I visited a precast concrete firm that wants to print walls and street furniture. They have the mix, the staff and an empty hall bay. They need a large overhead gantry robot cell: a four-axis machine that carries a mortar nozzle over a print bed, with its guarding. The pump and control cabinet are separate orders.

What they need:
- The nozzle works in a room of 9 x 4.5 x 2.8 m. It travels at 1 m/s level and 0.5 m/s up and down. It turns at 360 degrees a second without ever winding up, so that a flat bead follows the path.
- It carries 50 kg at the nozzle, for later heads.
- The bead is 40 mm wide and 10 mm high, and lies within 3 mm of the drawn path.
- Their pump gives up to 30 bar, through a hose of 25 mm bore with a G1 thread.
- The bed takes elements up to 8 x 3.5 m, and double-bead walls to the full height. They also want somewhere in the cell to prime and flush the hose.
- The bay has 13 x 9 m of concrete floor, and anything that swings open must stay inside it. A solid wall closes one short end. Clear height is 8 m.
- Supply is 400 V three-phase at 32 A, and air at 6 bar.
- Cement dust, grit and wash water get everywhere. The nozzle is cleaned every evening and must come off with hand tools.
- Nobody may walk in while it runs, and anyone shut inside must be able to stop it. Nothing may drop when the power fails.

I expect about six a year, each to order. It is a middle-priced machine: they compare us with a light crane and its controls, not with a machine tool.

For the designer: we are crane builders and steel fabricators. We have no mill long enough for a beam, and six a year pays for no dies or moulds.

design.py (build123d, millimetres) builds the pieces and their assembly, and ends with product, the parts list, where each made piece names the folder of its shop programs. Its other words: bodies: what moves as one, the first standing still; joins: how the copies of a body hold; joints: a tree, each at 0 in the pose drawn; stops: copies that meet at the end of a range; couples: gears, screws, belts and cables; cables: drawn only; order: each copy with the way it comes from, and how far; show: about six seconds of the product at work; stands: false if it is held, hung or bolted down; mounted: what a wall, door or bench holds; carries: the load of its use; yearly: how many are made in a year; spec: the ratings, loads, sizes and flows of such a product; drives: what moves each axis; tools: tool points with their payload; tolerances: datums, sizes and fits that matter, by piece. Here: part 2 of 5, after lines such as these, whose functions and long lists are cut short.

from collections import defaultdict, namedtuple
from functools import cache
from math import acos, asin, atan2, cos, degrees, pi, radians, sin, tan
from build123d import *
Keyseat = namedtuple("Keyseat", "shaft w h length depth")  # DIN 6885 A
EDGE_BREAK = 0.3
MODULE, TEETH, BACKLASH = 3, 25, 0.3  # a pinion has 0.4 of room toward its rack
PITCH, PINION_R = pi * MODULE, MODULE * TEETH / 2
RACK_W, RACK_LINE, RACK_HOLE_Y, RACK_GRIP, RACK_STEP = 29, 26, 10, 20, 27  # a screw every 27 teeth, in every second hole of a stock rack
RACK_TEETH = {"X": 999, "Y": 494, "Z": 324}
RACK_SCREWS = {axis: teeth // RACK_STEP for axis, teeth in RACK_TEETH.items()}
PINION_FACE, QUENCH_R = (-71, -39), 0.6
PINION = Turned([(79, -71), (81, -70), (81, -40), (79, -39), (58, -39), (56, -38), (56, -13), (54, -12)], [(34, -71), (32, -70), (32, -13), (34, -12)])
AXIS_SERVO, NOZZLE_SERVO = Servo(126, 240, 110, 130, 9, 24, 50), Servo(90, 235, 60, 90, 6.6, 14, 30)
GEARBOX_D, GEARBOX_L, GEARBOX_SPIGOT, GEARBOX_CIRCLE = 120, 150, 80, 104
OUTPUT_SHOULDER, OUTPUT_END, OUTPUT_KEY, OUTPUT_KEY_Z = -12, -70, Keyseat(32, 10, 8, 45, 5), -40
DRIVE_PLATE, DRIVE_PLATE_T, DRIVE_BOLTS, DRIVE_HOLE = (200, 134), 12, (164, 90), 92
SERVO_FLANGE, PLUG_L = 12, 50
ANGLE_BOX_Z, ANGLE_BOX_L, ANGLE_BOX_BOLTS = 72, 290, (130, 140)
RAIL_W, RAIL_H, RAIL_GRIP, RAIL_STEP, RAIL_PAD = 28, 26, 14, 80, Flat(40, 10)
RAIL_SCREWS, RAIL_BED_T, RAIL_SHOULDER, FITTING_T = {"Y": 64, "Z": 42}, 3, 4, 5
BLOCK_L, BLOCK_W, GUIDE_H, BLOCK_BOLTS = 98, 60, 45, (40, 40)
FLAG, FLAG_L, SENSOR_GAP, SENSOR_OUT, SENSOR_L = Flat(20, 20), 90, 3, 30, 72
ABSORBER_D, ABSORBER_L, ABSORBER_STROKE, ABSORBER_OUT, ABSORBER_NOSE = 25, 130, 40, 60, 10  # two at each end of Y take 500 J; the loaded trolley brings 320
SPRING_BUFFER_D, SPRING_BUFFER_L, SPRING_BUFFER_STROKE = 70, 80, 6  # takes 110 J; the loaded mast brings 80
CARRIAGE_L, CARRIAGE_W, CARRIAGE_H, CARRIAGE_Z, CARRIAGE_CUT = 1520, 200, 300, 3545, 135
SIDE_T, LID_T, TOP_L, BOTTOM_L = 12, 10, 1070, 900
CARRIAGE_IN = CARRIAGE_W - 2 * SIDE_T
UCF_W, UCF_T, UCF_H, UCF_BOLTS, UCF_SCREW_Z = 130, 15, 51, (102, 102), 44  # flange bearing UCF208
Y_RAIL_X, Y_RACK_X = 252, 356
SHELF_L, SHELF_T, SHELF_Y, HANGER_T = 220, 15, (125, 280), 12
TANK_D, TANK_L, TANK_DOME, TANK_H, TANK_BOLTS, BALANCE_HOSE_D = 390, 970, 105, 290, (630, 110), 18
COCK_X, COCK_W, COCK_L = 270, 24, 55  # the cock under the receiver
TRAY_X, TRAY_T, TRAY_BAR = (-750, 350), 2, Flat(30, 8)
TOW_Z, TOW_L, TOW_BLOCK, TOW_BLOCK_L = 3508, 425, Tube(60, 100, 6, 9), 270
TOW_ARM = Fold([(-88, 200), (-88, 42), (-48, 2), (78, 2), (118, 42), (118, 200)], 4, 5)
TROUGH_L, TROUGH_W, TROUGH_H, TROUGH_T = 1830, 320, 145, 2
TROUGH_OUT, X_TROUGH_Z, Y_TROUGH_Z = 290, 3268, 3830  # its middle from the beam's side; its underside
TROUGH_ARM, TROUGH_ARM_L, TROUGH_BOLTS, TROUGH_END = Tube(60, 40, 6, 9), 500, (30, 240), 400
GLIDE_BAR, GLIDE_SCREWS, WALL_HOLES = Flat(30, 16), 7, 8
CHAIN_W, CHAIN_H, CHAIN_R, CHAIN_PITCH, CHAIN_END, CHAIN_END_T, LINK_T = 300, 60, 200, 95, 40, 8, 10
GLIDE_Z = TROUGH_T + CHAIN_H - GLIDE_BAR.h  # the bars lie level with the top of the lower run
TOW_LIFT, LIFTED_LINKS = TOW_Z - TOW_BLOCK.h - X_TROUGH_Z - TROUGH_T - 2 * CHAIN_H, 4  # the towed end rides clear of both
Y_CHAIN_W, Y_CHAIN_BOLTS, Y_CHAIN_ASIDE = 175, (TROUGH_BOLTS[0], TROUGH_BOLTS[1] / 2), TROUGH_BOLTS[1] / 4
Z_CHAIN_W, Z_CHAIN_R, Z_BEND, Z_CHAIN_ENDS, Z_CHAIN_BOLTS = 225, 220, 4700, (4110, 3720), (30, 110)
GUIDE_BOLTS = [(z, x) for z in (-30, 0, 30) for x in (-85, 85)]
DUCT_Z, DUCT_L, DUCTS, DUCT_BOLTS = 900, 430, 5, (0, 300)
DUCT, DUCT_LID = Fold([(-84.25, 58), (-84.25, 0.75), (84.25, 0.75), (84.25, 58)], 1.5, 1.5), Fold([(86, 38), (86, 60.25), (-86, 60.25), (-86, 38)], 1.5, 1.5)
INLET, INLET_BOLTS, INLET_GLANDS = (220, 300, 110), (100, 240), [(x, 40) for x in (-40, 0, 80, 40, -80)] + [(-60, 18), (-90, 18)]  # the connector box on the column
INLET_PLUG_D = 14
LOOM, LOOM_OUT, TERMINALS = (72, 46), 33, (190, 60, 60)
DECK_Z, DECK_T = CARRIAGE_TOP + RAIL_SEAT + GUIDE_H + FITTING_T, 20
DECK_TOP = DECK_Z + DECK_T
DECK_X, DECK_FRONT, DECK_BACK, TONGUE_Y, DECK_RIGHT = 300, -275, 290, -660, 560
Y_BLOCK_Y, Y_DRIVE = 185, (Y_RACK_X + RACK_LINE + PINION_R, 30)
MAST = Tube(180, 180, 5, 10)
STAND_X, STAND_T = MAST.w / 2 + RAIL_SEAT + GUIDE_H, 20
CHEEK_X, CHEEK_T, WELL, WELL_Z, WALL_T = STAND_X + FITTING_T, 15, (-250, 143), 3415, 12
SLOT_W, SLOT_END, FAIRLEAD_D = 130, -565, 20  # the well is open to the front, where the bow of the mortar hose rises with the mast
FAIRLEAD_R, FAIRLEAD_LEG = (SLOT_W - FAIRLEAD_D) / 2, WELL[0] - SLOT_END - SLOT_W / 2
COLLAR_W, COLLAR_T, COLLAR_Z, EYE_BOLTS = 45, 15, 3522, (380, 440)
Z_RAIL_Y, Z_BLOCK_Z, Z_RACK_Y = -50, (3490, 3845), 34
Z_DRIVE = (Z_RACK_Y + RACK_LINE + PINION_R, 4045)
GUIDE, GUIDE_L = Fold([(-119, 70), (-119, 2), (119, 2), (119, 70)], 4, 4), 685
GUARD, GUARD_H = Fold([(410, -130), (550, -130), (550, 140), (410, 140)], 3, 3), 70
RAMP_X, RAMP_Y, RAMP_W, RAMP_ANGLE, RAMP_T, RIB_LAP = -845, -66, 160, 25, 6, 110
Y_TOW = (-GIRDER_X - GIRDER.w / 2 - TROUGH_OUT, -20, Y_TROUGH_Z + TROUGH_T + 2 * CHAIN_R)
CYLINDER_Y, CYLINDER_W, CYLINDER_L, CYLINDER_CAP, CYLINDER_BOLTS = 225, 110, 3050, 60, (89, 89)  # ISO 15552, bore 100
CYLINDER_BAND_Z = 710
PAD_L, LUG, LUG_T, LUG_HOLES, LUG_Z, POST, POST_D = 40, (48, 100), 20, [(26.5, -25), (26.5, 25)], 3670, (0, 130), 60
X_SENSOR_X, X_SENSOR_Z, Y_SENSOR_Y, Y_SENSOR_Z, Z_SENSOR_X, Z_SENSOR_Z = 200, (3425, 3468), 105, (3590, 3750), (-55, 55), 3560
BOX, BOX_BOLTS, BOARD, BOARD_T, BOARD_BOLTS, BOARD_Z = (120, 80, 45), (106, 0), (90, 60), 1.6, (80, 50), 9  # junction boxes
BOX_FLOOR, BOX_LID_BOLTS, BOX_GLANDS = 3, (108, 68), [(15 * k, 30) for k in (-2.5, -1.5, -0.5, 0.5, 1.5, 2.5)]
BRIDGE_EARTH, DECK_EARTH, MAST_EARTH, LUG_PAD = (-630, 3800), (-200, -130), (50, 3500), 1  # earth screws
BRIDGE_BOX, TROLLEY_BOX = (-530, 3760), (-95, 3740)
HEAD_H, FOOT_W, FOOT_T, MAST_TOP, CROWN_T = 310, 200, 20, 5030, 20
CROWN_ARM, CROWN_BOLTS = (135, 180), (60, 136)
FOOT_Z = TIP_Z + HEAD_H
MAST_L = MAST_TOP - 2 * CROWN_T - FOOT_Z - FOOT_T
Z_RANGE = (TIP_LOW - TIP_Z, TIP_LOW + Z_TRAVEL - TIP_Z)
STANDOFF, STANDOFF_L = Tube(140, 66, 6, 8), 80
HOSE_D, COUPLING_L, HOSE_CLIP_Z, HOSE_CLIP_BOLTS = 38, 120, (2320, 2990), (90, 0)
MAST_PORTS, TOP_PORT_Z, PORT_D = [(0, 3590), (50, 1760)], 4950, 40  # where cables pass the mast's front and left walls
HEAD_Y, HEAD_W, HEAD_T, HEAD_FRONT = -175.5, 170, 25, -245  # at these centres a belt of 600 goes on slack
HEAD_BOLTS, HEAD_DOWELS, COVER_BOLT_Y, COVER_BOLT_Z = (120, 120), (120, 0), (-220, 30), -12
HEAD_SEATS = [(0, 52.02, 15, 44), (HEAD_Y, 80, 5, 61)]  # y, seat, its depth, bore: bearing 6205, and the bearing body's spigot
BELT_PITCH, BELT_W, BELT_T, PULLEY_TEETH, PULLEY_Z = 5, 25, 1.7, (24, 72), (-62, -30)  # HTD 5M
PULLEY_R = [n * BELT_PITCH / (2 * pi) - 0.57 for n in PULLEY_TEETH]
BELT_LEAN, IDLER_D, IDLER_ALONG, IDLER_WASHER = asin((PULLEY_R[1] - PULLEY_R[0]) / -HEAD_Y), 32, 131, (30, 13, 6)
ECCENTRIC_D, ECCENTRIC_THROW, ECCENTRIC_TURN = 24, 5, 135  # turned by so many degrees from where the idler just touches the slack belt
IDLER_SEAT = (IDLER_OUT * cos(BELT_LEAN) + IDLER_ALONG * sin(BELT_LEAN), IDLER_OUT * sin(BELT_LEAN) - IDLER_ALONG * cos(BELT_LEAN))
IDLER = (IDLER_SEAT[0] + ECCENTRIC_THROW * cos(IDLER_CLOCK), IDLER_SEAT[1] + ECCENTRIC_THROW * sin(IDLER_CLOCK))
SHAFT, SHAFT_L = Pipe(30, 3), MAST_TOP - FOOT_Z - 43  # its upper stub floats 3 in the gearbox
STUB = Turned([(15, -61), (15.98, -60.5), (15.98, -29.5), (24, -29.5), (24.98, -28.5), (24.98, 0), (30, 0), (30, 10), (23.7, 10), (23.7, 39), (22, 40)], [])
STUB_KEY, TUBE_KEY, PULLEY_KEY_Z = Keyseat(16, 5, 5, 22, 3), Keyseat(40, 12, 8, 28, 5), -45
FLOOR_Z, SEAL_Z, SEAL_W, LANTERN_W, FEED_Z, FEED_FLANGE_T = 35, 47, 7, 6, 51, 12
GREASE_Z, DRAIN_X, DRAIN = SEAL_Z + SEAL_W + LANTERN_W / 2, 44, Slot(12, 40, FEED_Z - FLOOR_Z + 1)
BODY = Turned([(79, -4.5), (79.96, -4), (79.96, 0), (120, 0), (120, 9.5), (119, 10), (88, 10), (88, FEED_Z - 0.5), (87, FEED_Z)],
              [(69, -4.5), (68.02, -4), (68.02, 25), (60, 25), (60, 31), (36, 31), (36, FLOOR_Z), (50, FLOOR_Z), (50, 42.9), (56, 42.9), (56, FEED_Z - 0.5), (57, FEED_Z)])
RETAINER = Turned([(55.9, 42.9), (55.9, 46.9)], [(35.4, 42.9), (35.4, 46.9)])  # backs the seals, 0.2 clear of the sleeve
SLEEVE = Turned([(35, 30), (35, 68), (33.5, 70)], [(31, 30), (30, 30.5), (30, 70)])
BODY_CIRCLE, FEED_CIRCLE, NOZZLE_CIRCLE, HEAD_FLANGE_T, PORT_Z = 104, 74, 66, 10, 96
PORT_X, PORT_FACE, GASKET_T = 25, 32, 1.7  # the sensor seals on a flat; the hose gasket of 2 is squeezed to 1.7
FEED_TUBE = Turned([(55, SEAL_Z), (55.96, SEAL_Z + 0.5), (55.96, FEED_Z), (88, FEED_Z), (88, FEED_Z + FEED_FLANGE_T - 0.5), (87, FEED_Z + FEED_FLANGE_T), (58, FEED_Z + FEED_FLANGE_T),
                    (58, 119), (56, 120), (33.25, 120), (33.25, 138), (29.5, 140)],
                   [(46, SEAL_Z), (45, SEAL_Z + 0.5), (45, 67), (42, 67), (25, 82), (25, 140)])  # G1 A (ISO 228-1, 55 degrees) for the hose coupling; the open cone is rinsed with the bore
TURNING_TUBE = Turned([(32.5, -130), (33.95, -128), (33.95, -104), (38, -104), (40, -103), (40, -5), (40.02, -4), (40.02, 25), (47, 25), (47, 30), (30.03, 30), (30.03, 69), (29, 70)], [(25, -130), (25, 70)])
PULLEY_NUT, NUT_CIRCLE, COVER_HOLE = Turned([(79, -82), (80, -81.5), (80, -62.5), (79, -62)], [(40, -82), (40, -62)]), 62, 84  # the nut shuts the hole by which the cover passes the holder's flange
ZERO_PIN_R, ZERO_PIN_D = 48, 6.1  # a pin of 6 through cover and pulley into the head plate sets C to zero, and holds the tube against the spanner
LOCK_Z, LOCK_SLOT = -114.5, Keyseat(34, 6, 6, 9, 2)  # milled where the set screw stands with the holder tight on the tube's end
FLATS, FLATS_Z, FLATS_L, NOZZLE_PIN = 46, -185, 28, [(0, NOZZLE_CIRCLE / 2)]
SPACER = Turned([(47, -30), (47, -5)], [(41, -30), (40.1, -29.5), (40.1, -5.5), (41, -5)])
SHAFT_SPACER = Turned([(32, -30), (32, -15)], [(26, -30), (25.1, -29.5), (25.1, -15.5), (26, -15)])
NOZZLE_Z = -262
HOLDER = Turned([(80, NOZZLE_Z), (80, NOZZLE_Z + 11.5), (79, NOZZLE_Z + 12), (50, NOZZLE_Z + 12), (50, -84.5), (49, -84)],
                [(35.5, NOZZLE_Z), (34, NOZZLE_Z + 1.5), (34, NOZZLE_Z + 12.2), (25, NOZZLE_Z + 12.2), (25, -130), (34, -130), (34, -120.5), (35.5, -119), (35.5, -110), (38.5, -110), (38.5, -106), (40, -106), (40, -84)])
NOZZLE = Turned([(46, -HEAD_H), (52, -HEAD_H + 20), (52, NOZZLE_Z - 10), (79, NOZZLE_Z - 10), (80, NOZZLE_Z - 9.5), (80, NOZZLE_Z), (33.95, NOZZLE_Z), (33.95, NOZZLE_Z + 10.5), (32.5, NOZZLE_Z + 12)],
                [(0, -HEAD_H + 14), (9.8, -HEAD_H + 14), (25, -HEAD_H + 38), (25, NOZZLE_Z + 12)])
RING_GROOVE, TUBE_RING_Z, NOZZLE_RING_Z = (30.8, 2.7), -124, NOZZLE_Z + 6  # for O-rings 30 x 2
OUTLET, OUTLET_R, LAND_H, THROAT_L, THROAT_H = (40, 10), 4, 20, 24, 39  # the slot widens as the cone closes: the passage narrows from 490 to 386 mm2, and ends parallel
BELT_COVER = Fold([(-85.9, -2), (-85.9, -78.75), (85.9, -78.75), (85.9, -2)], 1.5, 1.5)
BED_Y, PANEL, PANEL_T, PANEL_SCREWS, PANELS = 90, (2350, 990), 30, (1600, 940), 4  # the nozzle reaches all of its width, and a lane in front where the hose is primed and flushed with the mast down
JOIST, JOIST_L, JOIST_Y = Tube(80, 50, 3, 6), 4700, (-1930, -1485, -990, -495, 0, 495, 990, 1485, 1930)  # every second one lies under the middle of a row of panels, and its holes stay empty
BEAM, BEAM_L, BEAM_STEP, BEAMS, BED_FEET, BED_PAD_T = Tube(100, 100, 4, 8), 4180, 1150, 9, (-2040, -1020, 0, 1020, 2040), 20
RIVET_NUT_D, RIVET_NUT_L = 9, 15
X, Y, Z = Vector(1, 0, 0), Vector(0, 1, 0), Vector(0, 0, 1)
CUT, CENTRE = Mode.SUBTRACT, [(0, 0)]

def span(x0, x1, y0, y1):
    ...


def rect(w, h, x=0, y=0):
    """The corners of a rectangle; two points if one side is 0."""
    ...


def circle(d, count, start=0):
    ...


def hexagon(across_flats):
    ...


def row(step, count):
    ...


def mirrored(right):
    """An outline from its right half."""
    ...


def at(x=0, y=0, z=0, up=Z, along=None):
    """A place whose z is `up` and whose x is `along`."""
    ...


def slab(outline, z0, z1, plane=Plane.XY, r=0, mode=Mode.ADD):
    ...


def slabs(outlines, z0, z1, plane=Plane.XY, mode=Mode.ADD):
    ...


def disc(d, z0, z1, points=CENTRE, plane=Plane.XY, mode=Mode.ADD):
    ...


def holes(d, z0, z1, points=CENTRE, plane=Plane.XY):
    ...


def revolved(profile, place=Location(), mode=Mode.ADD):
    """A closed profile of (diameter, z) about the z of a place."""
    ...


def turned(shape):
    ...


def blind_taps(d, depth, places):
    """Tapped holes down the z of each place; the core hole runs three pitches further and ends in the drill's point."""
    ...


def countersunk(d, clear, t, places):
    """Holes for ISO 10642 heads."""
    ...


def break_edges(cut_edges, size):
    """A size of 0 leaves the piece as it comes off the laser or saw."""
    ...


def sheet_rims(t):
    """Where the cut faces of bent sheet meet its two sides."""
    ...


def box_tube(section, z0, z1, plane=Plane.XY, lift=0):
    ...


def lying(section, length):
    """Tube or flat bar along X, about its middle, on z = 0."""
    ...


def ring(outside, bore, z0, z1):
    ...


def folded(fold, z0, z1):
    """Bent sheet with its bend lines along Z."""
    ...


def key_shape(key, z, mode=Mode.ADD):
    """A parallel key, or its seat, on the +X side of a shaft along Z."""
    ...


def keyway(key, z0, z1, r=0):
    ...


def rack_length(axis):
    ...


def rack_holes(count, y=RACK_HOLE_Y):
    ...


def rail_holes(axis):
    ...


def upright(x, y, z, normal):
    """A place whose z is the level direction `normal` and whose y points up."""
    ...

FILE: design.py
@cache
def make_pinion():
    base, root, tip = PINION_R * cos(radians(20)), PINION_R - 1.25 * MODULE, PINION_R + MODULE + 0.5

    def flank(r, side):
        roll = acos(min(base / r, 1))
        half = (PITCH / 2 + BACKLASH) / (2 * PINION_R) - tan(radians(20)) + radians(20) + tan(roll) - roll
        return r * cos(half), side * r * sin(half)

    with BuildPart() as p:
        turned(PINION)
        keyway(OUTPUT_KEY, PINION_FACE[0], OUTPUT_SHOULDER, QUENCH_R)
        with BuildSketch(mode=Mode.PRIVATE) as gap:
            with BuildLine():
                for side in (-1, 1):
                    Spline(*[flank(base + (tip - base) * k / 4, side) for k in range(5)])
                Polyline(flank(base, -1), flank(root, -1), flank(root, 1), flank(base, 1))
                Line(flank(tip, -1), flank(tip, 1))
            make_face()
            fillet(gap.vertices().group_by(Axis.X)[0], 0.45 * MODULE)
        with BuildSketch(Plane.XY.offset(PINION_FACE[0])):
            with PolarLocations(0, TEETH, 180 / TEETH):
                add(gap.sketch)
        extrude(amount=PINION_FACE[1] - PINION_FACE[0], dir=Z, mode=CUT)
    return p.part


@cache
def make_pinion_washer():
    with BuildPart() as p:
        ring(48, 13, 0, 5)
    return p.part


@cache
def make_cable_tray(edge_break=EDGE_BREAK):
    with BuildPart() as p:
        slab(span(*TRAY_X, -CARRIAGE_W / 2, CARRIAGE_W / 2), 0, TRAY_T, r=6)
        holes(11, 0, TRAY_T, rect(*TANK_BOLTS))
        holes(7, 0, TRAY_T, [(sum(TRAY_X) / 2 + x, y) for x in row(140, 8) for y in row(85, 3)])  # for cable ties
        break_edges(p.edges().filter_by(Plane.XY), edge_break)
    return p.part


@cache
def make_tray_bar():
    with BuildPart() as p:
        lying(TRAY_BAR, CARRIAGE_IN)
        holes(11, 0, TRAY_BAR.h, rect(TANK_BOLTS[1], 0))
    return p.part


@cache
def make_tow_arm(edge_break=EDGE_BREAK):
    height = TOW_ARM.line[0][1]
    with BuildPart() as p:
        folded(TOW_ARM, 0, TOW_L)
        slab([(height, TOW_L - 50), (height, TOW_L), (height - 50, TOW_L)], -CHAIN_W, CHAIN_W, Plane.YZ, mode=CUT)
        break_edges(sheet_rims(TOW_ARM.t), edge_break)
        holes(6.6, -TOW_ARM.t, 0, rect(*TROUGH_BOLTS, 0, TROUGH_OUT), Plane.XZ)
        holes(15, -CHAIN_W, CHAIN_W, [(height - 20, 20)], Plane.YZ)
    return p.part


@cache
def make_tow_block():
    with BuildPart() as p:
        lying(TOW_BLOCK, TOW_BLOCK_L)
        holes(6, 0, TOW_BLOCK.h, rect(*TROUGH_BOLTS[::-1]))
    return p.part


# ======== Trolley

Y_BLOCKS = rect(2 * Y_RAIL_X, 2 * Y_BLOCK_Y)
CHEEK_BOLTS = [bolt for z in Z_BLOCK_Z for bolt in rect(*BLOCK_BOLTS, Z_RAIL_Y, z - WELL_Z)]


@cache
def make_deck(edge_break=EDGE_BREAK):
    tongue, tab, (_, front), (_, back) = GUIDE.line[-1][0] + 16, POST_D / 2 + 8, GUARD.line[0], GUARD.line[-1]
    with BuildPart() as p:
        slab([(-DECK_X, DECK_BACK), (-DECK_X, DECK_FRONT), (-tongue, DECK_FRONT), (-tongue, TONGUE_Y - 8), (tongue, TONGUE_Y - 8), (tongue, DECK_FRONT), (DECK_X + 30, DECK_FRONT),
              (DECK_X + 90, front - 10), (DECK_RIGHT, front - 10), (DECK_RIGHT, back + 10), (DECK_X + 90, back + 10), (DECK_X + 30, DECK_BACK)], 0, DECK_T, r=10)
        slab(mirrored([(STAND_X, WELL[0]), (STAND_X, WELL[1]), (tab, WELL[1]), (tab, MAST.h / 2 + 5)]), 0, DECK_T, r=10, mode=CUT)
        slab(span(-SLOT_W / 2, SLOT_W / 2, SLOT_END, 0), 0, DECK_T, r=SLOT_W / 2 - 1, mode=CUT)
        break_edges(p.edges().filter_by(Plane.XY), edge_break)
        holes(12, 0, DECK_T, rect(*EYE_BOLTS))  # for the hoist's eye bolts
        holes(9, 0, DECK_T, [bolt for block in Y_BLOCKS for bolt in rect(*BLOCK_BOLTS, *block)])
        holes(DRIVE_HOLE, 0, DECK_T, [Y_DRIVE])
        holes(10, 0, DECK_T, rect(*DRIVE_BOLTS, *Y_DRIVE))
        holes(5, 0, DECK_T, [DECK_EARTH])
        holes(58, 0, DECK_T, [(0, CYLINDER_Y)])
        holes(13, 0, DECK_T, rect(*CYLINDER_BOLTS, 0, CYLINDER_Y))  # wide, to line the rod up with the mast
    return p.part


@cache
def make_cheek(sensors, edge_break=EDGE_BREAK):
    with BuildPart() as p:
        slab(span(*WELL, 0, DECK_Z - WELL_Z), 0, CHEEK_T)
        slab(span(WELL[0] + 45, -50, 150, 350), 0, CHEEK_T, r=30, mode=CUT)  # to reach the grease nipples
        break_edges(p.edges().filter_by(Plane.XY), edge_break)
        holes(9, 0, CHEEK_T, CHEEK_BOLTS)
        if sensors:
            holes(18, 0, CHEEK_T, [(Y_SENSOR_Y, z - WELL_Z) for z in Y_SENSOR_Z])
    return p.part


@cache
def make_fitting_plate():
    """Ground to the gap that is measured between the welded trolley and a runner block."""
    with BuildPart() as p:
        slab(rect(BLOCK_L - 28, BLOCK_W), 0, FITTING_T, r=3)
        holes(9, 0, FITTING_T, rect(*BLOCK_BOLTS))
    return p.part


@cache
def make_front_wall(edge_break=EDGE_BREAK):
    with BuildPart() as p:
        slab(span(SLOT_W / 2 + 5, CHEEK_X + CHEEK_T, 0, DECK_Z - WELL_Z), 0, WALL_T)
        break_edges(p.edges().filter_by(Plane.XY), edge_break)
    return p.part


@cache
def make_well_collar(edge_break=EDGE_BREAK):
    """It keeps the open well square at the lower runner blocks."""
    side, back = CHEEK_X + CHEEK_T, WELL[1] + WALL_T
    with BuildPart() as p:
        slab(span(-side - COLLAR_W, side + COLLAR_W, WELL[0], back + COLLAR_W), 0, COLLAR_T, r=15)
        slab(span(-side, side, WELL[0], back), 0, COLLAR_T, mode=CUT)
        break_edges(p.edges().filter_by(Plane.XY), edge_break)
    return p.part


@cache
def make_fairlead():
    """A round rim for the slot in the deck, on which the hose slides."""
    with BuildPart() as p:
        with BuildLine():
            for x in (-FAIRLEAD_R, FAIRLEAD_R):
                Line((x, 0), (x, -FAIRLEAD_LEG))
            CenterArc((0, -FAIRLEAD_LEG), FAIRLEAD_R, 180, 180)
        with BuildSketch(Plane.XZ):
            with Locations((-FAIRLEAD_R, 0)):
                Circle(FAIRLEAD_D / 2)
        sweep()
    return p.part


@cache
def make_back_wall(edge_break=EDGE_BREAK):
    with BuildPart() as p:
        slab(span(-CHEEK_X - CHEEK_T, CHEEK_X + CHEEK_T, 0, DECK_Z - WELL_Z), 0, WALL_T)
        slab(rect(FOOT_W, PAD_L), 0, WALL_T, r=5, mode=CUT)  # the mast's flange rises into this as its buffers give
        break_edges(p.edges().filter_by(Plane.XY), edge_break)
        holes(18, 0, WALL_T, [(x, Z_SENSOR_Z - WELL_Z) for x in Z_SENSOR_X])
        holes(4, 0, WALL_T, rect(*BOX_BOLTS, TROLLEY_BOX[0], TROLLEY_BOX[1] - WELL_Z))
    return p.part


@cache
def make_lift_stand():
    with BuildPart() as p:
        slab(span(-SHELF_L / 2, SHELF_L / 2, DECK_TOP - Z_DRIVE[1], DRIVE_PLATE[1] / 2), 0, STAND_T, r=3)
        holes(DRIVE_HOLE, 0, STAND_T)
        holes(10, 0, STAND_T, rect(*DRIVE_BOLTS))
    return p.part


@cache
def make_lug(tapped):
    with BuildPart() as p:
        slab(rect(*LUG, LUG[0] / 2), 0, LUG_T, r=3)
        if tapped:
            holes(tapped, 0, LUG_T, LUG_HOLES)
    return p.part


POST_H = MAST_TOP - CROWN_T + Z_RANGE[0] - SPRING_BUFFER_L - DECK_TOP


@cache
def make_buffer_post():
    with BuildPart() as p:
        disc(POST_D, 0, POST_H)
        blind_taps(12, 22, [at(0, 0, POST_H)])
    return p.part


@cache
def make_pinion_guard():
    with BuildPart() as p:
        folded(GUARD, -GUARD_H, 0)
    return p.part


@cache
def make_chain_guide(edge_break=EDGE_BREAK):
    with BuildPart() as p:
        folded(GUIDE, 0, GUIDE_L)
        break_edges(sheet_rims(GUIDE.t), edge_break)
        holes(6.6, -GUIDE.t, 0, [(x, Z_CHAIN_ENDS[0] - DECK_TOP + z) for z, x in GUIDE_BOLTS], Plane.XZ)
    return p.part


RAMP_L = (-DECK_X - RAMP_X) / cos(radians(RAMP_ANGLE))


@cache
def make_cable_ramp(edge_break=EDGE_BREAK):
    with BuildPart() as p:
        slab(span(5, RAMP_L, 0, RAMP_W), 0, RAMP_T, r=4)
        break_edges(p.edges().filter_by(Plane.XY), edge_break)
        holes(7, 0, RAMP_T, [(RAMP_L / 2 + x, y) for x in row(150, 4) for y in (20, RAMP_W - 15)])
    return p.part


@cache
def make_tow_rib(edge_break=EDGE_BREAK):
    top, rise = Y_TOW[2] - RAMP_T - DECK_TOP, RAMP_L * sin(radians(RAMP_ANGLE))
    with BuildPart() as p:
        slab([(-DECK_X, -DECK_T), (-DECK_X, 0), (RIB_LAP - DECK_X, 0), (RIB_LAP - DECK_X, 10), (-DECK_X, 40), (Y_TOW[0] + CHAIN_W / 2, top), (RAMP_X, top), (RAMP_X, rise - DECK_T)], 0, RAMP_T)
        break_edges(p.edges().filter_by(Plane.XY), edge_break)
    return p.part


@cache
def make_ramp_stringer(edge_break=EDGE_BREAK):
    rise = RAMP_L * sin(radians(RAMP_ANGLE))
    with BuildPart() as p:
        slab([(-DECK_X, -DECK_T), (-DECK_X, 10), (RAMP_X, rise + 10), (RAMP_X, rise - DECK_T)], 0, RAMP_T, r=2)
        break_edges(p.edges().filter_by(Plane.XY), edge_break)
    return p.part


@cache
def make_tow_shelf():
    with BuildPart() as p:
        slab(span(-CHAIN_W / 2, CHAIN_W / 2, RAMP_Y - Y_TOW[1] - 6, CHAIN_END), 0, RAMP_T, r=4)
        holes(6, 0, RAMP_T, rect(*Y_CHAIN_BOLTS[::-1], -Y_CHAIN_ASIDE))
    return p.part


# ======== Mast and print head

@cache
def make_mast():
    with BuildPart() as p:
        box_tube(MAST, 0, MAST_L)
        front = Plane(upright(0, -MAST.h / 2, -FOOT_Z - FOOT_T, -Y))
        holes(PORT_D, -MAST.wall, 0, MAST_PORTS, front)
        holes(PORT_D, -MAST.w, 0, [(0, TOP_PORT_Z - FOOT_Z - FOOT_T)], Plane.YZ)
        holes(5, -MAST.wall, 0, [bolt for z in HOSE_CLIP_Z for bolt in rect(*HOSE_CLIP_BOLTS, 0, z)] + [MAST_EARTH], front)
    return p.part


@cache
def make_mast_flange(edge_break=EDGE_BREAK):
    with BuildPart() as p:
        slab(mirrored([(FOOT_W / 2, -FOOT_W / 2), (FOOT_W / 2, FOOT_W / 2), (60, CYLINDER_Y + 35)]), 0, FOOT_T, r=10)
        break_edges(p.edges().filter_by(Plane.XY), edge_break)
        holes(46, 0, FOOT_T)
        holes(12, 0, FOOT_T, rect(*HEAD_BOLTS))
        holes(10.05, 0, FOOT_T, rect(*HEAD_DOWELS))
        holes(20, 0, FOOT_T, [(0, CYLINDER_Y)])  # M20 x 1.5 for the piston rod
    return p.part


@cache
def make_mast_crown():
    half, back = MAST.w / 2 + 15, POST[1] + 25
    with BuildPart() as p:
        slab([(-half, -half), (half, -half), (half, half - 40), (CROWN_ARM[0], half + 30), CROWN_ARM, (75, CROWN_ARM[1]), (75, back), (-half, back)], 0, CROWN_T, r=8)
        holes(46, 0, CROWN_T)
        holes(8, 0, CROWN_T, rect(*ANGLE_BOX_BOLTS))
        countersunk(12, 13.5, CROWN_T, [at(x, y, CROWN_T) for x, y in rect(*CROWN_BOLTS)])
    return p.part


@cache
def make_mast_cap():
    with BuildPart() as p:
        slab(rect(MAST.w, MAST.h), 0, CROWN_T, r=MAST.r)
        holes(46, 0, CROWN_T)
        holes(12, 0, CROWN_T, rect(*CROWN_BOLTS))
    return p.part


@cache
def make_crown_gusset():
    with BuildPart() as p:
        slab([(-15, 0), (-15, -100), (20, -100), (CROWN_ARM[1] - 5, -10), (CROWN_ARM[1] - 5, 0)], 0, LID_T)
    return p.part


@cache
def make_chain_standoff():
    with BuildPart() as p:
        box_tube(STANDOFF, -STANDOFF_L / 2, STANDOFF_L / 2)
        holes(6, -STANDOFF.wall, 0, rect(*Z_CHAIN_BOLTS[::-1]), Plane.XZ.offset(STANDOFF.h / 2))
    return p.part


@cache
def make_nozzle_shaft():
    with BuildPart() as p:
        ring(SHAFT.d, SHAFT.d - 2 * SHAFT.wall, 0, SHAFT_L)
        holes(3.5, 0, SHAFT.d, [(0, 100)], Plane.YZ)  # vent
    return p.part


@cache
def make_shaft_stub():
    with BuildPart() as p:
        turned(STUB)
        key_shape(STUB_KEY, PULLEY_KEY_Z, CUT)
        blind_taps(5, 12, [at(0, 0, STUB.outside[0][1], -Z)])
    return p.part


@cache
def make_head_plate():
    with BuildPart() as p:
        slab(span(-HEAD_W / 2, HEAD_W / 2, HEAD_FRONT, FOOT_W / 2), -HEAD_T, 0)
        for y, seat, depth, bore in HEAD_SEATS:
            revolved([(0, 0), (seat + 1, 0), (seat, -0.5), (seat, -depth), (bore, -depth), (bore, -HEAD_T), (0, -HEAD_T)], Pos(0, y), CUT)
        holes(13.5, -HEAD_T, 0, rect(*HEAD_BOLTS))
        holes(9.96, -HEAD_T, 0, rect(*HEAD_DOWELS))
        holes(6, -HEAD_T, 0, [(x, HEAD_Y + y) for x, y in circle(BODY_CIRCLE, 6)])
        holes(ECCENTRIC_D, -HEAD_T, 0, [IDLER_SEAT])
        holes(ZERO_PIN_D, -HEAD_T, 0, [(0, HEAD_Y - ZERO_PIN_R)])
        blind_taps(5, 12, [at(s * HEAD_W / 2, y, COVER_BOLT_Z, s * X) for s in (-1, 1) for y in COVER_BOLT_Y])
    return p.part


@cache
def make_bearing_body():
    with BuildPart() as p:
        turned(BODY)
        holes(6.6, 0, HEAD_FLANGE_T, circle(BODY_CIRCLE, 6))
        blind_taps(6, 15, [at(x, y, FEED_Z) for x, y in circle(FEED_CIRCLE, 4, 45)])
        with BuildSketch(Plane.XY.offset(FEED_Z)):
            with Locations(*rect(2 * DRAIN_X, 0)):
                SlotOverall(DRAIN.length, DRAIN.w)
        extrude(amount=-DRAIN.depth, mode=CUT)
    return p.part


NIPPLE = at(-FEED_TUBE.outside[3][0] / 2, 0, GREASE_Z, -X)


@cache
def make_feed_tube():
    with BuildPart() as p:
        turned(FEED_TUBE)
        holes(6.6, FEED_Z, FEED_Z + FEED_FLANGE_T, circle(FEED_CIRCLE, 4, 45))
        holes(6, -8, 0, plane=Plane(NIPPLE))
        holes(5, -24, 0, plane=Plane(NIPPLE))
        holes(14, 0, FEED_CIRCLE, [(0, PORT_Z)], Plane.YZ)  # M14 x 1.5 for the pressure sensor, ISO 9974-1
        holes(PORT_FACE, PORT_X, FEED_CIRCLE, [(0, PORT_Z)], Plane.YZ)
    return p.part


def ring_groove(z):
    revolved(span(RING_GROOVE[0], 35, z - RING_GROOVE[1] / 2, z + RING_GROOVE[1] / 2), mode=CUT)


@cache
def make_turning_tube():
    with BuildPart() as p:
        turned(TURNING_TUBE)
        ring_groove(TUBE_RING_Z)
        key_shape(TUBE_KEY, PULLEY_KEY_Z, CUT)
        key_shape(LOCK_SLOT, LOCK_Z, CUT)
    return p.part


@cache
def make_spacer(which):
    with BuildPart() as p:
        turned({"pulley": SPACER, "shaft": SHAFT_SPACER}[which])
    return p.part


@cache
def make_wear_sleeve():
    with BuildPart() as p:
        turned(SLEEVE)
    return p.part


@cache
def make_seal_retainer():
    with BuildPart() as p:
        turned(RETAINER)
    return p.part


@cache
def make_pulley_nut():
    with BuildPart() as p:
        turned(PULLEY_NUT)
        holes(6.5, PULLEY_NUT.bore[0][1], PULLEY_Z[0], circle(NUT_CIRCLE, 2))  # for a face spanner
    return p.part

@cache
def make_nozzle_holder():
    with BuildPart() as p:
        turned(HOLDER)
        holes(6, NOZZLE_Z, NOZZLE_Z + 12, circle(NOZZLE_CIRCLE, 6))
        holes(6, 0, NOZZLE_CIRCLE, [(0, LOCK_Z)], Plane.YZ)
        holes(4.97, NOZZLE_Z, NOZZLE_Z + 12, NOZZLE_PIN)
        slabs([rect(FLATS, FLATS, 0, y) for y in (-FLATS, FLATS)], FLATS_Z - FLATS_L / 2, FLATS_Z + FLATS_L / 2, mode=CUT)
    return p.part


@cache
def make_nozzle():
    with BuildPart() as p:
        turned(NOZZLE)
        ring_groove(NOZZLE_RING_Z)
        holes(6.6, NOZZLE_Z - HEAD_FLANGE_T, NOZZLE_Z, circle(NOZZLE_CIRCLE, 6))
        holes(5.1, NOZZLE_Z - HEAD_FLANGE_T, NOZZLE_Z, NOZZLE_PIN)
        for length, z in ((OUTLET[0], -HEAD_H), (OUTLET[0], LAND_H - HEAD_H), (THROAT_L, THROAT_H - HEAD_H)):
            with BuildSketch(Plane.XY.offset(z)):
                RectangleRounded(length, OUTLET[1], OUTLET_R)
        loft(ruled=True, mode=CUT)
    return p.part


@cache
def make_belt_cover(edge_break=EDGE_BREAK):
    with BuildPart() as p:
        folded(BELT_COVER, -FOOT_W / 2, -HEAD_FRONT)
        break_edges(sheet_rims(BELT_COVER.t), edge_break)
        holes(COVER_HOLE, 0, HEAD_W, [(0, -HEAD_Y)], Plane.XZ)
        holes(7, 0, HEAD_W, [(0, ZERO_PIN_R - HEAD_Y)], Plane.XZ)
        holes(5.5, -HEAD_W, HEAD_W, [(COVER_BOLT_Z, -y) for y in COVER_BOLT_Y], Plane.YZ)
    return p.part


@cache
def make_belt_cover_end():
    x, y = BELT_COVER.line[2]
    with BuildPart() as p:
        slab(span(BELT_COVER.t / 2 - x, x - BELT_COVER.t / 2, y + BELT_COVER.t / 2, -HEAD_T), 0, BELT_COVER.t, r=2)
    return p.part


@cache
def make_junction_board():
    with BuildPart() as p:
        slab(rect(*BOARD), 0, BOARD_T)
        holes(3.2, 0, BOARD_T, rect(*BOARD_BOLTS))
    return p.part


# ======== Bed

@cache
def make_bed_beam(edge_break=EDGE_BREAK):
    with BuildPart() as p:
        lying(BEAM, BEAM_L)
        break_edges(p.edges().filter_by(Plane.YZ), edge_break)
        holes(22, 0, BEAM.wall, [(x, 0) for x in BED_FEET])
    return p.part


@cache
def make_bed_pad():
    with BuildPart() as p:
        slab(rect(70, 70), 0, BED_PAD_T, r=5)
        holes(20, 0, BED_PAD_T)
    return p.part


@cache
def make_bed_joist(edge_break=EDGE_BREAK):
    with BuildPart() as p:
        lying(JOIST, JOIST_L)
        break_edges(p.edges().filter_by(Plane.YZ), edge_break)
        holes(RIVET_NUT_D, JOIST.h - JOIST.wall, JOIST.h, [hole for x in row(PANEL[0], 2) for hole in rect(PANEL_SCREWS[0], PANEL[1] - PANEL_SCREWS[1], x)])
    return p.part


@cache
def make_bed_panel():
    with BuildPart() as p:
        slab(rect(PANEL[0] - 1, PANEL[1] - 1), 0, PANEL_T)
        countersunk(6, 6.6, PANEL_T, [at(x, y, PANEL_T) for x, y in rect(*PANEL_SCREWS)])
    return p.part


# ======== Standard parts

HEADS = {"ISO4762": {4: (7, 4), 5: (8.5, 5), 6: (10, 6), 8: (13, 8), 10: (16, 10), 12: (18, 12)}, "ISO4017": {10: (16, 6.4), 12: (18, 7.5), 14: (21, 8.8)},
         "ISO7380": {5: (9.5, 2.75), 6: (10.5, 3.3), 10: (17.5, 5.5)}, "ISO7045": {3: (5.6, 2.4)}, "TAPPING": {4.2: (8, 3.5)}}
NUTS = {"M12": (12, 18, 10.8, ()), "locking M14": (14, 21, 12.8, (19.7, 12.8, 17)), "flange M20": (20, 30, 20, (42.8, 0, 3)), "M20": (20, 30, 18, ()), "thin M20": (20, 30, 10, ()), "thin M18": (18, 24, 4, ()),
        "thin M25": (25, 30, 8, ())}


@cache
def make_screw(standard, d, length):
    with BuildPart() as p:
        disc(d, -length, 0)
        across, high = HEADS.get(standard, {}).get(d, (0, 0))
        if standard == "ISO10642":
            revolved([(0, 0), (2.24 * d, 0), (d, -0.62 * d), (0, -0.62 * d)])
        elif standard == "ISO4017":
            slab(hexagon(across), 0, high)
        elif standard == "ISO4762":
            disc(across, 0, high)
        elif across:
            revolved([(0, 0), (across, 0), (across, high / 3), (0.6 * across, high), (0, high)])
        if standard not in ("ISO4017", "ROD"):
            slab(hexagon((0.8 if standard == "ISO4762" else 0.5) * d), high - 0.4 * d, high, mode=CUT)
    return p.part


@cache
def make_nut(size):
    d, across, high, collar = NUTS[size]
    with BuildPart() as p:
        slab(hexagon(across), 0, high)
        if collar:
            disc(*collar)
        holes(d, 0, 2 * high)
    return p.part


@cache
def make_ring(outside, bore, width):
    with BuildPart() as p:
        ring(outside, bore, 0, width)
    return p.part


@cache
def make_o_ring():
    with BuildPart() as p:
        Torus(16, 1)
    return p.part


@cache
def make_key(key):
    with BuildPart() as p:
        key_shape(key, 0)
    return p.part


@cache
def make_anchor(d, length):
    with BuildPart() as p:
        disc(d, -length, 0)
        disc(1.9 * d, 0, 0.15 * d)
        slab(hexagon(1.5 * d), 0.15 * d, 0.8 * d)
    return p.part


@cache
def make_buffer(d, tip, length, stud, stud_l):
    with BuildPart() as p:
        revolved([(0, -stud_l), (stud, -stud_l), (stud, 0), (d, 0), (d, length / 6), (tip, 0.92 * length), (0.7 * tip, length), (0, length)])
    return p.part


@cache
def make_spring_buffer():
    solid = SPRING_BUFFER_L - SPRING_BUFFER_STROKE
    with BuildPart() as p:
        revolved([(0, -18), (12, -18), (12, 0), (SPRING_BUFFER_D, 0), (SPRING_BUFFER_D, solid), (30, solid), (30, SPRING_BUFFER_L), (0, SPRING_BUFFER_L)])
    return p.part


@cache
def make_shock_absorber():
    with BuildPart() as p:
        disc(ABSORBER_D, -ABSORBER_NOSE, ABSORBER_L - ABSORBER_NOSE)
        disc(8, -ABSORBER_OUT, 0)
        disc(20, -ABSORBER_OUT, -ABSORBER_NOSE - ABSORBER_STROKE)
    return p.part


@cache
def make_blanking_plug():
    with BuildPart() as p:
        revolved([(0, 2), (INLET_PLUG_D + 6, 2), (INLET_PLUG_D + 6, 0), (INLET_PLUG_D, 0), (INLET_PLUG_D, -2), (INLET_PLUG_D + 2, -2), (INLET_PLUG_D - 1, -5), (0, -5)])
    return p.part


@cache
def make_grease_nipple():
    with BuildPart() as p:
        revolved([(0, -5.5), (6, -5.5), (6, 3), (4.5, 6), (6.5, 8), (4.5, 10.5), (0, 10.5)])
        slab(hexagon(7), 0, 3)
    return p.part


@cache
def make_v_ring():
    with BuildPart() as p:
        revolved([(34.4, 2), (44, 0), (45, 0), (45, 0.6), (38, 2.5), (43, 2.5), (43, 6), (34.4, 6)])
    return p.part


@cache
def make_lantern_ring():
    with BuildPart() as p:
        ring(44.9, 35.6, -LANTERN_W / 2, LANTERN_W / 2)
        revolved(span(42, 45, -1.5, 1.5), mode=CUT)
        holes(2.5, -25, 25, plane=Plane.YZ)
    return p.part


@cache
def make_grommet():
    with BuildPart() as p:
        revolved([(PORT_D - 6, 2), (PORT_D + 6, 2), (PORT_D + 6, 0), (PORT_D, 0), (PORT_D, -MAST.wall), (PORT_D + 2, -MAST.wall), (PORT_D - 1, -MAST.wall - 3), (PORT_D - 6, -MAST.wall - 3)])
    return p.part


@cache
def make_earth_lug():
    with BuildPart() as p:
        slab(span(-7, 22, -7, 7), 0, LUG_PAD, r=3)
        slab(span(10, 22, -7, 7), LUG_PAD, 7)
        holes(6.2, 0, LUG_PAD)
    return p.part


@cache
def make_loom_grommet():
    with BuildPart() as p:
        for grow, z0, z1, mode in ((2, 0, 2, Mode.ADD), (0, -2, 0, Mode.ADD), (1, -4, -2, Mode.ADD), (-3, -4, 2, CUT)):
            slab(rect(LOOM[0] + 2 * grow, LOOM[1] + 2 * grow), z0, z1, r=5 + grow, mode=mode)
    return p.part


@cache
def make_duct_grommet():
    """It carries the cables that hang in the duct, and keeps them off the lid's edge"""
    top, middle = (DUCT_L - DUCT_BOLTS[1]) / 2, LOOM_OUT - DUCT.t
    with BuildPart() as p:
        slab(span(-15, 15, -12, top), 0, 2, r=4)
        slab(span(-45, 45, top - 30, top), 0, 57)
        slab(rect(LOOM[0] - 6, LOOM[1] - 6, 0, middle), -top, 30 - top, Plane.XZ, r=2, mode=CUT)
        holes(6.6, 0, 2)
    return p.part


@cache
def make_cable_gland():
    with BuildPart() as p:
        revolved([(0, -6), (20, -6), (20, 0), (23, 0), (23, 18), (18, 24), (0, 24)])
        slab(hexagon(24), 0, 4)
        holes(12.4, -6, 24)
    return p.part


@cache
def make_hose_clip():
    half = HOSE_D / 2 + 1
    with BuildPart() as p:
        slab(rect(HOSE_CLIP_BOLTS[0] + 20, 25), 0, 2)
        for grow, mode in ((2, Mode.ADD), (0, CUT)):
            disc(2 * (half + grow), -12.5, 12.5, [(0, half + 2)], Plane.XZ, mode)
            slab(span(-half - grow, half + grow, 0, half + 2), -12.5, 12.5, Plane.XZ, mode=mode)
        holes(5.5, 0, 2, rect(*HOSE_CLIP_BOLTS))
    return p.part


# ======== Bought units: guides, racks, bearings

def rail_section(play=0):
    half = RAIL_W / 2 + play
    return mirrored([(half, 0), (half, 8 + play), (half - 4, 12 + play), (half - 4, 16 - play), (half, 20 - play), (half, RAIL_H + play)])


@cache
def make_rail(axis):
    half = RAIL_STEP * RAIL_SCREWS[axis] / 2
    with BuildPart() as p:
        slab(rail_section(), -half, half, Plane.YZ)
        holes(9, 0, RAIL_H, rail_holes(axis))
        holes(14, RAIL_GRIP, RAIL_H, rail_holes(axis))
    return p.part


@cache
def make_runner_block():
    with BuildPart() as p:
        slab(rect(BLOCK_L - 28, BLOCK_W), 6, GUIDE_H)
        slab(rect(BLOCK_L, BLOCK_W - 2), 6, GUIDE_H - 1)  # end caps with double wipers
        slab(rail_section(0.04), -BLOCK_L, BLOCK_L, Plane.YZ, mode=CUT)
        holes(8, GUIDE_H - 13, GUIDE_H, rect(*BLOCK_BOLTS))
    return p.part


@cache
def make_rack(axis):
    half, slope = rack_length(axis) / 2, tan(radians(20))
    flank = [(PITCH / 4 + 1.25 * MODULE * slope, RACK_LINE - 1.25 * MODULE), (PITCH / 4 - MODULE * slope, RACK_LINE + MODULE)]
    teeth = [(middle + x, y) for middle in row(-PITCH, RACK_TEETH[axis]) for x, y in mirrored(flank)]
    with BuildPart() as p:
        slabs([[(-half, flank[0][1]), (-half, 0), (half, 0), (half, flank[0][1])] + teeth], 0, RACK_W)
        with Locations(*[(x, y, RACK_W) for x, y in rack_holes(RACK_SCREWS[axis])]):
            CounterBoreHole(4.5, 7, RACK_W - RACK_GRIP, RACK_W)
    return p.part


@cache
def make_flange_bearing():
    with BuildPart() as p:
        slab(rect(UCF_W, UCF_W), 0, UCF_T, r=14)
        revolved([(0, UCF_T), (104, UCF_T), (96, 36), (0, 36)])
        revolved([(0, 0), (56, 0), (56, 11.95), (64.1, 11.95), (64.1, 30.05), (56, 30.05), (56, 36), (0, 36)], mode=CUT)
        holes(16, 0, UCF_T, rect(*UCF_BOLTS))
    return p.part


@cache
def make_bearing_insert():
    with BuildPart() as p:
        revolved([(40, 2), (53, 2), (53, 12), (64, 12), (64, 30), (53, 30), (53, UCF_H), (40, UCF_H)])
        holes(8, 0, 30, [(0, UCF_SCREW_Z)], Plane.YZ)
    return p.part


@cache
def make_roller_stud(d, length, collar, width, neck, throw=0):
    """The stud of a track roller, which hangs between a collar and a head. The idler's neck (diameter, length) is an eccentric."""
    with BuildPart() as p:
        revolved([(0, length), (d, length), (d, 0), (d + 20, 0), (d + 20, -collar), (1.5 * d, -collar), (1.5 * d, 4 - collar - width), (2 * d, 4 - collar - width), (2 * d, -collar - width), (0, -collar - width)])
        disc(neck[0] - 0.03, 0, neck[1], [(-throw, 0)])
        slab(hexagon(d / 2), -collar - width, 8 - collar - width, mode=CUT)
    return p.part


@cache
def make_roller(outside, d, collar, width):
    top, bottom = -collar - 0.05, -collar - width
    with BuildPart() as p:
        revolved([(1.5 * d + 0.1, top), (outside - 2, top), (outside, top - 1), (outside, bottom + 1), (outside - 2, bottom), (2 * d + 1, bottom), (2 * d + 1, bottom + 4.05), (1.5 * d + 0.1, bottom + 4.05)])
    return p.part


@cache
def make_coupling():
    with BuildPart() as p:
        half = [(OUTPUT_KEY.shaft, 58.9), (62, 58.9), (62, 14), (82, 14), (82, 4), (74, 4)]  # a hub, its flange and the disc pack
        revolved(half + [(d, -z) for d, z in reversed(half)])
        keyway(OUTPUT_KEY, -59, 59)
    return p.part


@cache
def make_pulley(which, key):
    d, width = 2 * PULLEY_R[which], PULLEY_Z[1] - PULLEY_Z[0]
    with BuildPart() as p:
        revolved([(key.shaft, 0), (d + 7, 0), (d + 7, 3), (d, 3), (d, width - 3), (d + 7, width - 3), (d + 7, width), (key.shaft, width)])
        holes(3.1, 3, width - 3, circle(d - 1.2, PULLEY_TEETH[which]))
        keyway(key, 0, width)
        if which:
            holes(ZERO_PIN_D, 0, width, [(0, -ZERO_PIN_R)])
    return p.part


def strand(a, radius_a, b, radius_b):
    """The ends of a belt's straight run between two wheels; one on the belt's back has a negative radius."""
    out = (b - a).normalized().rotate(Axis.Z, degrees(acos((radius_a - radius_b) / (b - a).length)))
    return a + out * radius_a, b + out * radius_b


@cache
def make_belt():
    with BuildPart() as p:
        with BuildSketch():
            for grow, mode in ((BELT_T, Mode.ADD), (0.02, CUT)):
                wheels = [(Vector(), PULLEY_R[0] + grow), (Vector(IDLER), grow - BELT_T - IDLER_D / 2 - 0.05), (Y * HEAD_Y, PULLEY_R[1] + grow)]
                with BuildLine():
                    runs = [Line(*strand(*a, *b)) for a, b in zip(wheels, wheels[1:] + wheels[:1])]
                    for before, after in zip(runs, runs[1:] + runs[:1]):
                        TangentArc(before @ 1, after @ 0, tangent=before % 1)
                make_face(mode=mode)
        extrude(amount=BELT_W / 2, both=True)
    return p.part


# ======== Bought units: servos and gearboxes, with the flange at z = 0 and the shaft toward -z

def servo_sockets(m):
    return [(x, m.square / 2 + 20, m.length - 55) for x in (-20, 20)]


def servo_rooms(m):
    """(outside, bore, z0, z1) of the stator, the brake and the encoder."""
    return [(0.76 * m.square, 0.46 * m.square + 1, 25, m.length - 90), (0.72 * m.square, m.shaft + 1, m.length - 80, m.length - 50), (58, 10.2, m.length - 35, m.length - 8)]


@cache
def make_servo(m):
    corner = m.circle / 2 * cos(pi / 4) - m.hole
    with BuildPart() as p:
        slab(rect(m.square, m.square), 0, m.length - 40, r=8)
        slabs([rect(m.square, m.square, x, y) for x, y in rect(2 * corner + m.square, 2 * corner + m.square)], SERVO_FLANGE, m.length, mode=CUT)
        revolved([(0, m.length - 40), (0.88 * m.square, m.length - 40), (0.88 * m.square, m.length - 5), (0.8 * m.square, m.length), (0, m.length)])
        disc(m.spigot - 0.02, -3.5, 0)
        for x, y, z in servo_sockets(m):  # angled M23 sockets: power with brake, and encoder
            slab(span(x - 14, x + 14, m.square / 2 - 2, y + 14), z - 30, z, r=4)
            disc(23, z, z + 12, [(x, y)])
        holes(m.shaft + 6.1, -3.5, 25)
        holes(m.shaft + 0.1, 25, m.length - 35)
        for outside, _, z0, z1 in servo_rooms(m):
            holes(outside, z0, z1)
        holes(m.hole, 0, SERVO_FLANGE, circle(m.circle, 4, 45))
    return p.part


@cache
def make_servo_inside(m, which):
    with BuildPart() as p:
        ring(*servo_rooms(m)[which])
        if which == 1:
            holes(0.6 * m.square + 1, m.length - 70.2, m.length - 63.8)  # springs close this gap on the rotor's disc
    return p.part


@cache
def make_servo_rotor(m, braked):
    with BuildPart() as p:
        disc(m.shaft, -m.shaft_l, m.length - 36)
        disc(m.shaft + 6, -2, 26)
        disc(0.46 * m.square, 25.05, m.length - 90.05)
        disc(10, m.length - 36, m.length - 12)
        if braked:
            disc(0.6 * m.square, m.length - 70, m.length - 64)
        key_shape(servo_key(m), -m.shaft_l / 2 - 2)
    return p.part


def servo_key(m):
    return Keyseat(24, 8, 7, 40, 4) if m.shaft == 24 else Keyseat(14, 5, 5, 22, 3)


def servo_seat(m, plane):
    """In a gearbox: the recess, the tapped holes and the room for the input hub."""
    holes(m.spigot, -4, 0, plane=plane)
    holes(int(m.hole - 0.5), -18, 0, circle(m.circle, 4, 45), plane)
    holes(2 * m.shaft + 0.1, -m.shaft_l - 20.05, -9.95, plane=plane)
    holes(1.5 * m.shaft, -10, 0, plane=plane)


@cache
def make_gearbox_input(m, length):
    with BuildPart() as p:
        disc(2 * m.shaft, -m.shaft_l - 20, -10)
        disc(16, -length, -m.shaft_l - 20)  # the sun
        holes(m.shaft, -m.shaft_l, -10)
        keyway(servo_key(m), -m.shaft_l, -10)
    return p.part


@cache
def make_gearbox():
    with BuildPart() as p:
        revolved([(0, -10), (GEARBOX_SPIGOT - 1, -10), (GEARBOX_SPIGOT - 0.03, -9), (GEARBOX_SPIGOT - 0.03, 0), (GEARBOX_D, 0), (GEARBOX_D, 60), (GEARBOX_D - 6, 62), (GEARBOX_D - 6, GEARBOX_L - 50), (0, GEARBOX_L - 50)])
        slab(rect(AXIS_SERVO.square, AXIS_SERVO.square), GEARBOX_L - 50, GEARBOX_L, r=10)
        revolved([(0, -10), (45.1, -10), (45.1, 24.95), (96, 24.95), (96, 65.05), (18, 65.05), (18, GEARBOX_L), (0, GEARBOX_L)], mode=CUT)
        servo_seat(AXIS_SERVO, Plane.XY.offset(GEARBOX_L))
        holes(8, 0, 18, circle(GEARBOX_CIRCLE, 4, 45))
    return p.part


@cache
def make_gearbox_output():
    with BuildPart() as p:
        revolved([(12, OUTPUT_END), (30, OUTPUT_END), (31.98, OUTPUT_END + 1), (31.98, OUTPUT_SHOULDER), (45, OUTPUT_SHOULDER), (45, 25), (92, 25), (92, 65), (17, 65), (17, 38),
                  (0, 38), (0, OUTPUT_END + 28), (12, OUTPUT_END + 28)])  # shaft and planet carrier
        key_shape(OUTPUT_KEY, OUTPUT_KEY_Z, CUT)
    return p.part


ANGLE_INPUT = at(-ANGLE_BOX_L, 0, ANGLE_BOX_Z, -X, Z)


@cache
def make_angle_gearbox():
    side = Plane(ANGLE_INPUT)
    with BuildPart() as p:
        slab(rect(ANGLE_BOX_BOLTS[0] + 30, ANGLE_BOX_BOLTS[1] + 22), 0, SERVO_FLANGE, r=6)
        slab(span(-95, 85, -58, 58), SERVO_FLANGE, 140, r=10)
        disc(45.6, -6, 0)
        slab(rect(NOZZLE_SERVO.square + 10, NOZZLE_SERVO.square + 10), -45, 0, side, 8)
        disc(96, 90 - ANGLE_BOX_L, -45, plane=side)
        revolved([(0, -6), (35.1, -6), (35.1, 44.95), (92, 44.95), (92, 63.05), (0, 63.05)], mode=CUT)
        holes(19, 15 - ANGLE_BOX_L, 0, plane=side)
        servo_seat(NOZZLE_SERVO, side)
        holes(9, 0, SERVO_FLANGE, rect(*ANGLE_BOX_BOLTS))
    return p.part


@cache
def make_angle_gearbox_output():
    with BuildPart() as p:
        revolved([(STUB_KEY.shaft, 10), (35, 10), (35, 45), (90, 45), (90, 55), (74, 63), (0, 63), (0, 43), (STUB_KEY.shaft, 43)])  # hollow shaft and bevel wheel
        keyway(STUB_KEY, 10, 43)
    return p.part


@cache
def make_servo_plug():
    with BuildPart() as p:
        revolved([(23, 0), (27, 0), (27, 20), (24, 22), (24, 42), (18, PLUG_L), (0, PLUG_L), (0, 13), (23, 13)])
    return p.part


# ======== Bought units: air, sensors, boxes, chains

@cache
def make_air_receiver():
    with BuildPart() as p:
        for x in row(TANK_BOLTS[0], 2):  # saddles
            slab(rect(60, TANK_BOLTS[1] + 50, x), 0, 8)
            slab(mirrored([(80, 8), (135, TANK_H - 130)]), x + 18, x + 26, Plane.YZ)
        for wall, mode in ((0, Mode.ADD), (4, CUT)):
            with BuildSketch(Plane.XY.offset(TANK_H)):
                Rectangle(TANK_L, TANK_D - 2 * wall)
                with Locations(*rect(TANK_L, 0)):
                    Ellipse(TANK_DOME - wall, TANK_D / 2 - wall)
                split(bisect_by=Plane.XZ)
            revolve(axis=Axis((0, 0, TANK_H), X), mode=mode)
        for x in row(TANK_L - 20, 2):  # seams
            revolved(span(TANK_D - 2, TANK_D + 4, -4, 4), at(x, 0, TANK_H, X))
        disc(50, -3, 15, plane=Plane(at(TANK_L / 2 + TANK_DOME, 0, TANK_H, X)))  # plugged inspection boss
        end = Plane(at(-TANK_L / 2 - TANK_DOME, 0, TANK_H, -X))
        disc(44, -3, 30, plane=end)  # port block with the regulator and the relief valve
        disc(20, TANK_H, TANK_H + 60, [(-TANK_L / 2 - TANK_DOME - 17, 0)])
        holes(10, 26, 30, plane=end)
        holes(20, -6, 27, plane=end)
        holes(BALANCE_HOSE_D, 0, 30, [(-TANK_L / 2 - TANK_DOME - 17, TANK_H)], Plane.XZ)
        cock = Plane(at(COCK_X, 0, TANK_H - TANK_D / 2, -Z))
        slab(hexagon(COCK_W), -3, COCK_L, cock)  # drain and vent cock, shut, and its lever
        slab(span(-COCK_L, 6, -COCK_W / 2 - 4, -COCK_W / 2 + 1), COCK_L / 2 - 6, COCK_L / 2 + 6, cock)
        holes(11, 0, 8, rect(*TANK_BOLTS))
    return p.part


@cache
def make_balance_cylinder():
    with BuildPart() as p:
        slab(rect(CYLINDER_W - 2, CYLINDER_W - 2), 0, CYLINDER_L, r=14)
        slabs([rect(7, 7, x, y) for size in ((64, CYLINDER_W - 4), (CYLINDER_W - 4, 64)) for x, y in rect(*size)], 0, CYLINDER_L, mode=CUT)  # sensor slots
        for z in (0, CYLINDER_L - CYLINDER_CAP):
            slab(rect(CYLINDER_W, CYLINDER_W), z, z + CYLINDER_CAP, r=8)
        slab(rect(CYLINDER_W + 6, CYLINDER_W + 6), CYLINDER_BAND_Z, CYLINDER_BAND_Z + 25, r=16)  # clamp band
        disc(55, -DECK_T, 0)
        holes(100, CYLINDER_CAP, CYLINDER_L - CYLINDER_CAP)
        holes(25.1, -DECK_T, CYLINDER_CAP)
        holes(10, 0, 20, rect(*CYLINDER_BOLTS))
        holes(BALANCE_HOSE_D, -CYLINDER_W / 2, -22, [(0, CYLINDER_CAP / 2)], Plane.YZ)  # air under the piston lifts the mast
        holes(14, CYLINDER_CAP / 2, CYLINDER_CAP, [(-32, 0)])
        holes(12, CYLINDER_L - CYLINDER_CAP, CYLINDER_L)  # breather
    return p.part


@cache
def make_piston_rod():
    piston = DECK_TOP + CYLINDER_CAP + 28 - Z_RANGE[0] - FOOT_Z
    with BuildPart() as p:
        revolved([(0, 0), (20, 0), (20, 40), (25, 40), (25, piston), (99.9, piston), (99.9, piston + 50), (0, piston + 50)])
    return p.part


@cache
def make_limit_sensor():
    with BuildPart() as p:
        revolved([(0, 0), (18, 0), (18, 58), (14, 58), (14, SENSOR_L), (0, SENSOR_L)])
    return p.part


@cache
def make_pressure_sensor():
    with BuildPart() as p:
        revolved([(0, -12), (14, -12), (14, 0), (22, 0), (22, 45), (14, 45), (14, 60), (0, 60)])
        slab(hexagon(24), 0, 10)
    return p.part


@cache
def make_hose_coupling():
    with BuildPart() as p:
        revolved([(33.25, -15), (46, -15), (46, 20), (58, 22), (58, 60), (44, 62), (44, COUPLING_L), (25, COUPLING_L), (25, 0), (33.25, 0)])
        slabs([span(s * 32 - 5, s * 32 + 5, 40, 100) for s in (-1, 1)], -6, 6, Plane.XZ)  # cam levers
    return p.part


@cache
def make_junction_box():
    with BuildPart() as p:
        slab(rect(*BOX[:2]), 0, BOX[2], r=5)
        slab(rect(BOX[0] - 6, BOX[1] - 6), BOX_FLOOR, BOX[2], r=2, mode=CUT)
        disc(7, BOX_FLOOR, BOARD_Z, rect(*BOARD_BOLTS))
        holes(3, BOARD_Z - 7, BOARD_Z, rect(*BOARD_BOLTS))
        disc(9, BOX_FLOOR, BOX[2], rect(*BOX_LID_BOLTS))
        holes(4, BOX[2] - 13, BOX[2], rect(*BOX_LID_BOLTS))
        holes(4.5, 0, BOX_FLOOR, rect(*BOX_BOLTS))
        disc(13, -3, 12, BOX_GLANDS, Plane.XZ.offset(BOX[1] / 2))
        holes(8.2, -3, 12, BOX_GLANDS, Plane.XZ.offset(BOX[1] / 2))
    return p.part


@cache
def make_junction_lid():
    with BuildPart() as p:
        slab(rect(*BOX[:2]), 0, BOX_FLOOR, r=5)
        holes(4.5, 0, BOX_FLOOR, rect(*BOX_LID_BOLTS))
    return p.part


@cache
def make_connector_box():
    w, h, deep = INLET
    with BuildPart() as p:
        slab(rect(w, h), 0, deep, r=6)
        slab(rect(w - 4, h - 4), 2, deep - 2, r=4, mode=CUT)
        slab(rect(*LOOM, 0, LOOM_OUT), -h, -h / 4, Plane.XZ, 5, CUT)
        slab(rect(*TERMINALS[:2]), 2, TERMINALS[2])  # terminal row
        slabs([rect(44, 120, x) for x in row(62, 3)], deep, deep + 28)  # three keyed sockets: motors, encoders, signals and air
        slabs([rect(34, 104, x) for x in row(62, 3)], deep + 8, deep + 28, mode=CUT)
        disc(14, -4, 14, INLET_GLANDS, Plane.XZ.offset(h / 2))
        holes(6.2, -4, 14, INLET_GLANDS, Plane.XZ.offset(h / 2))
        holes(6.6, 0, 2, rect(*INLET_BOLTS))
        holes(INLET_PLUG_D, deep - 2, deep, rect(*INLET_BOLTS))
    return p.part


def chain_path(run, r, back, drop=0, landing=0, lift=0):
    """The pins of a chain that runs out along +X, turns up and comes back; on a long travel its upper run sinks by `drop` until `landing`, glides, and rises by `lift` to its last link."""
    turn, end, level = pi + atan2(drop, run - landing), back - CHAIN_END, 2 * r - drop
    gliding = [(landing, level), (end + (LIFTED_LINKS + 1) * CHAIN_PITCH, level), (end + CHAIN_PITCH, level + lift)]
    corners = [(-CHAIN_END, 0)] + [(run + r * sin(turn * k / 7), r - r * cos(turn * k / 7)) for k in range(8)] + gliding * bool(drop) + [(end, level + lift)]
    pins = [Vector(corners[0])]
    for a, b in zip(map(Vector, corners), map(Vector, corners[1:])):
        links = round((b - a).length / CHAIN_PITCH)
        pins += [a + (b - a) * (k / links) for k in range(1, links + 1)]
    return pins


X_CHAIN_DROP = 2 * CHAIN_R - (GLIDE_Z + GLIDE_BAR.h - TROUGH_T)
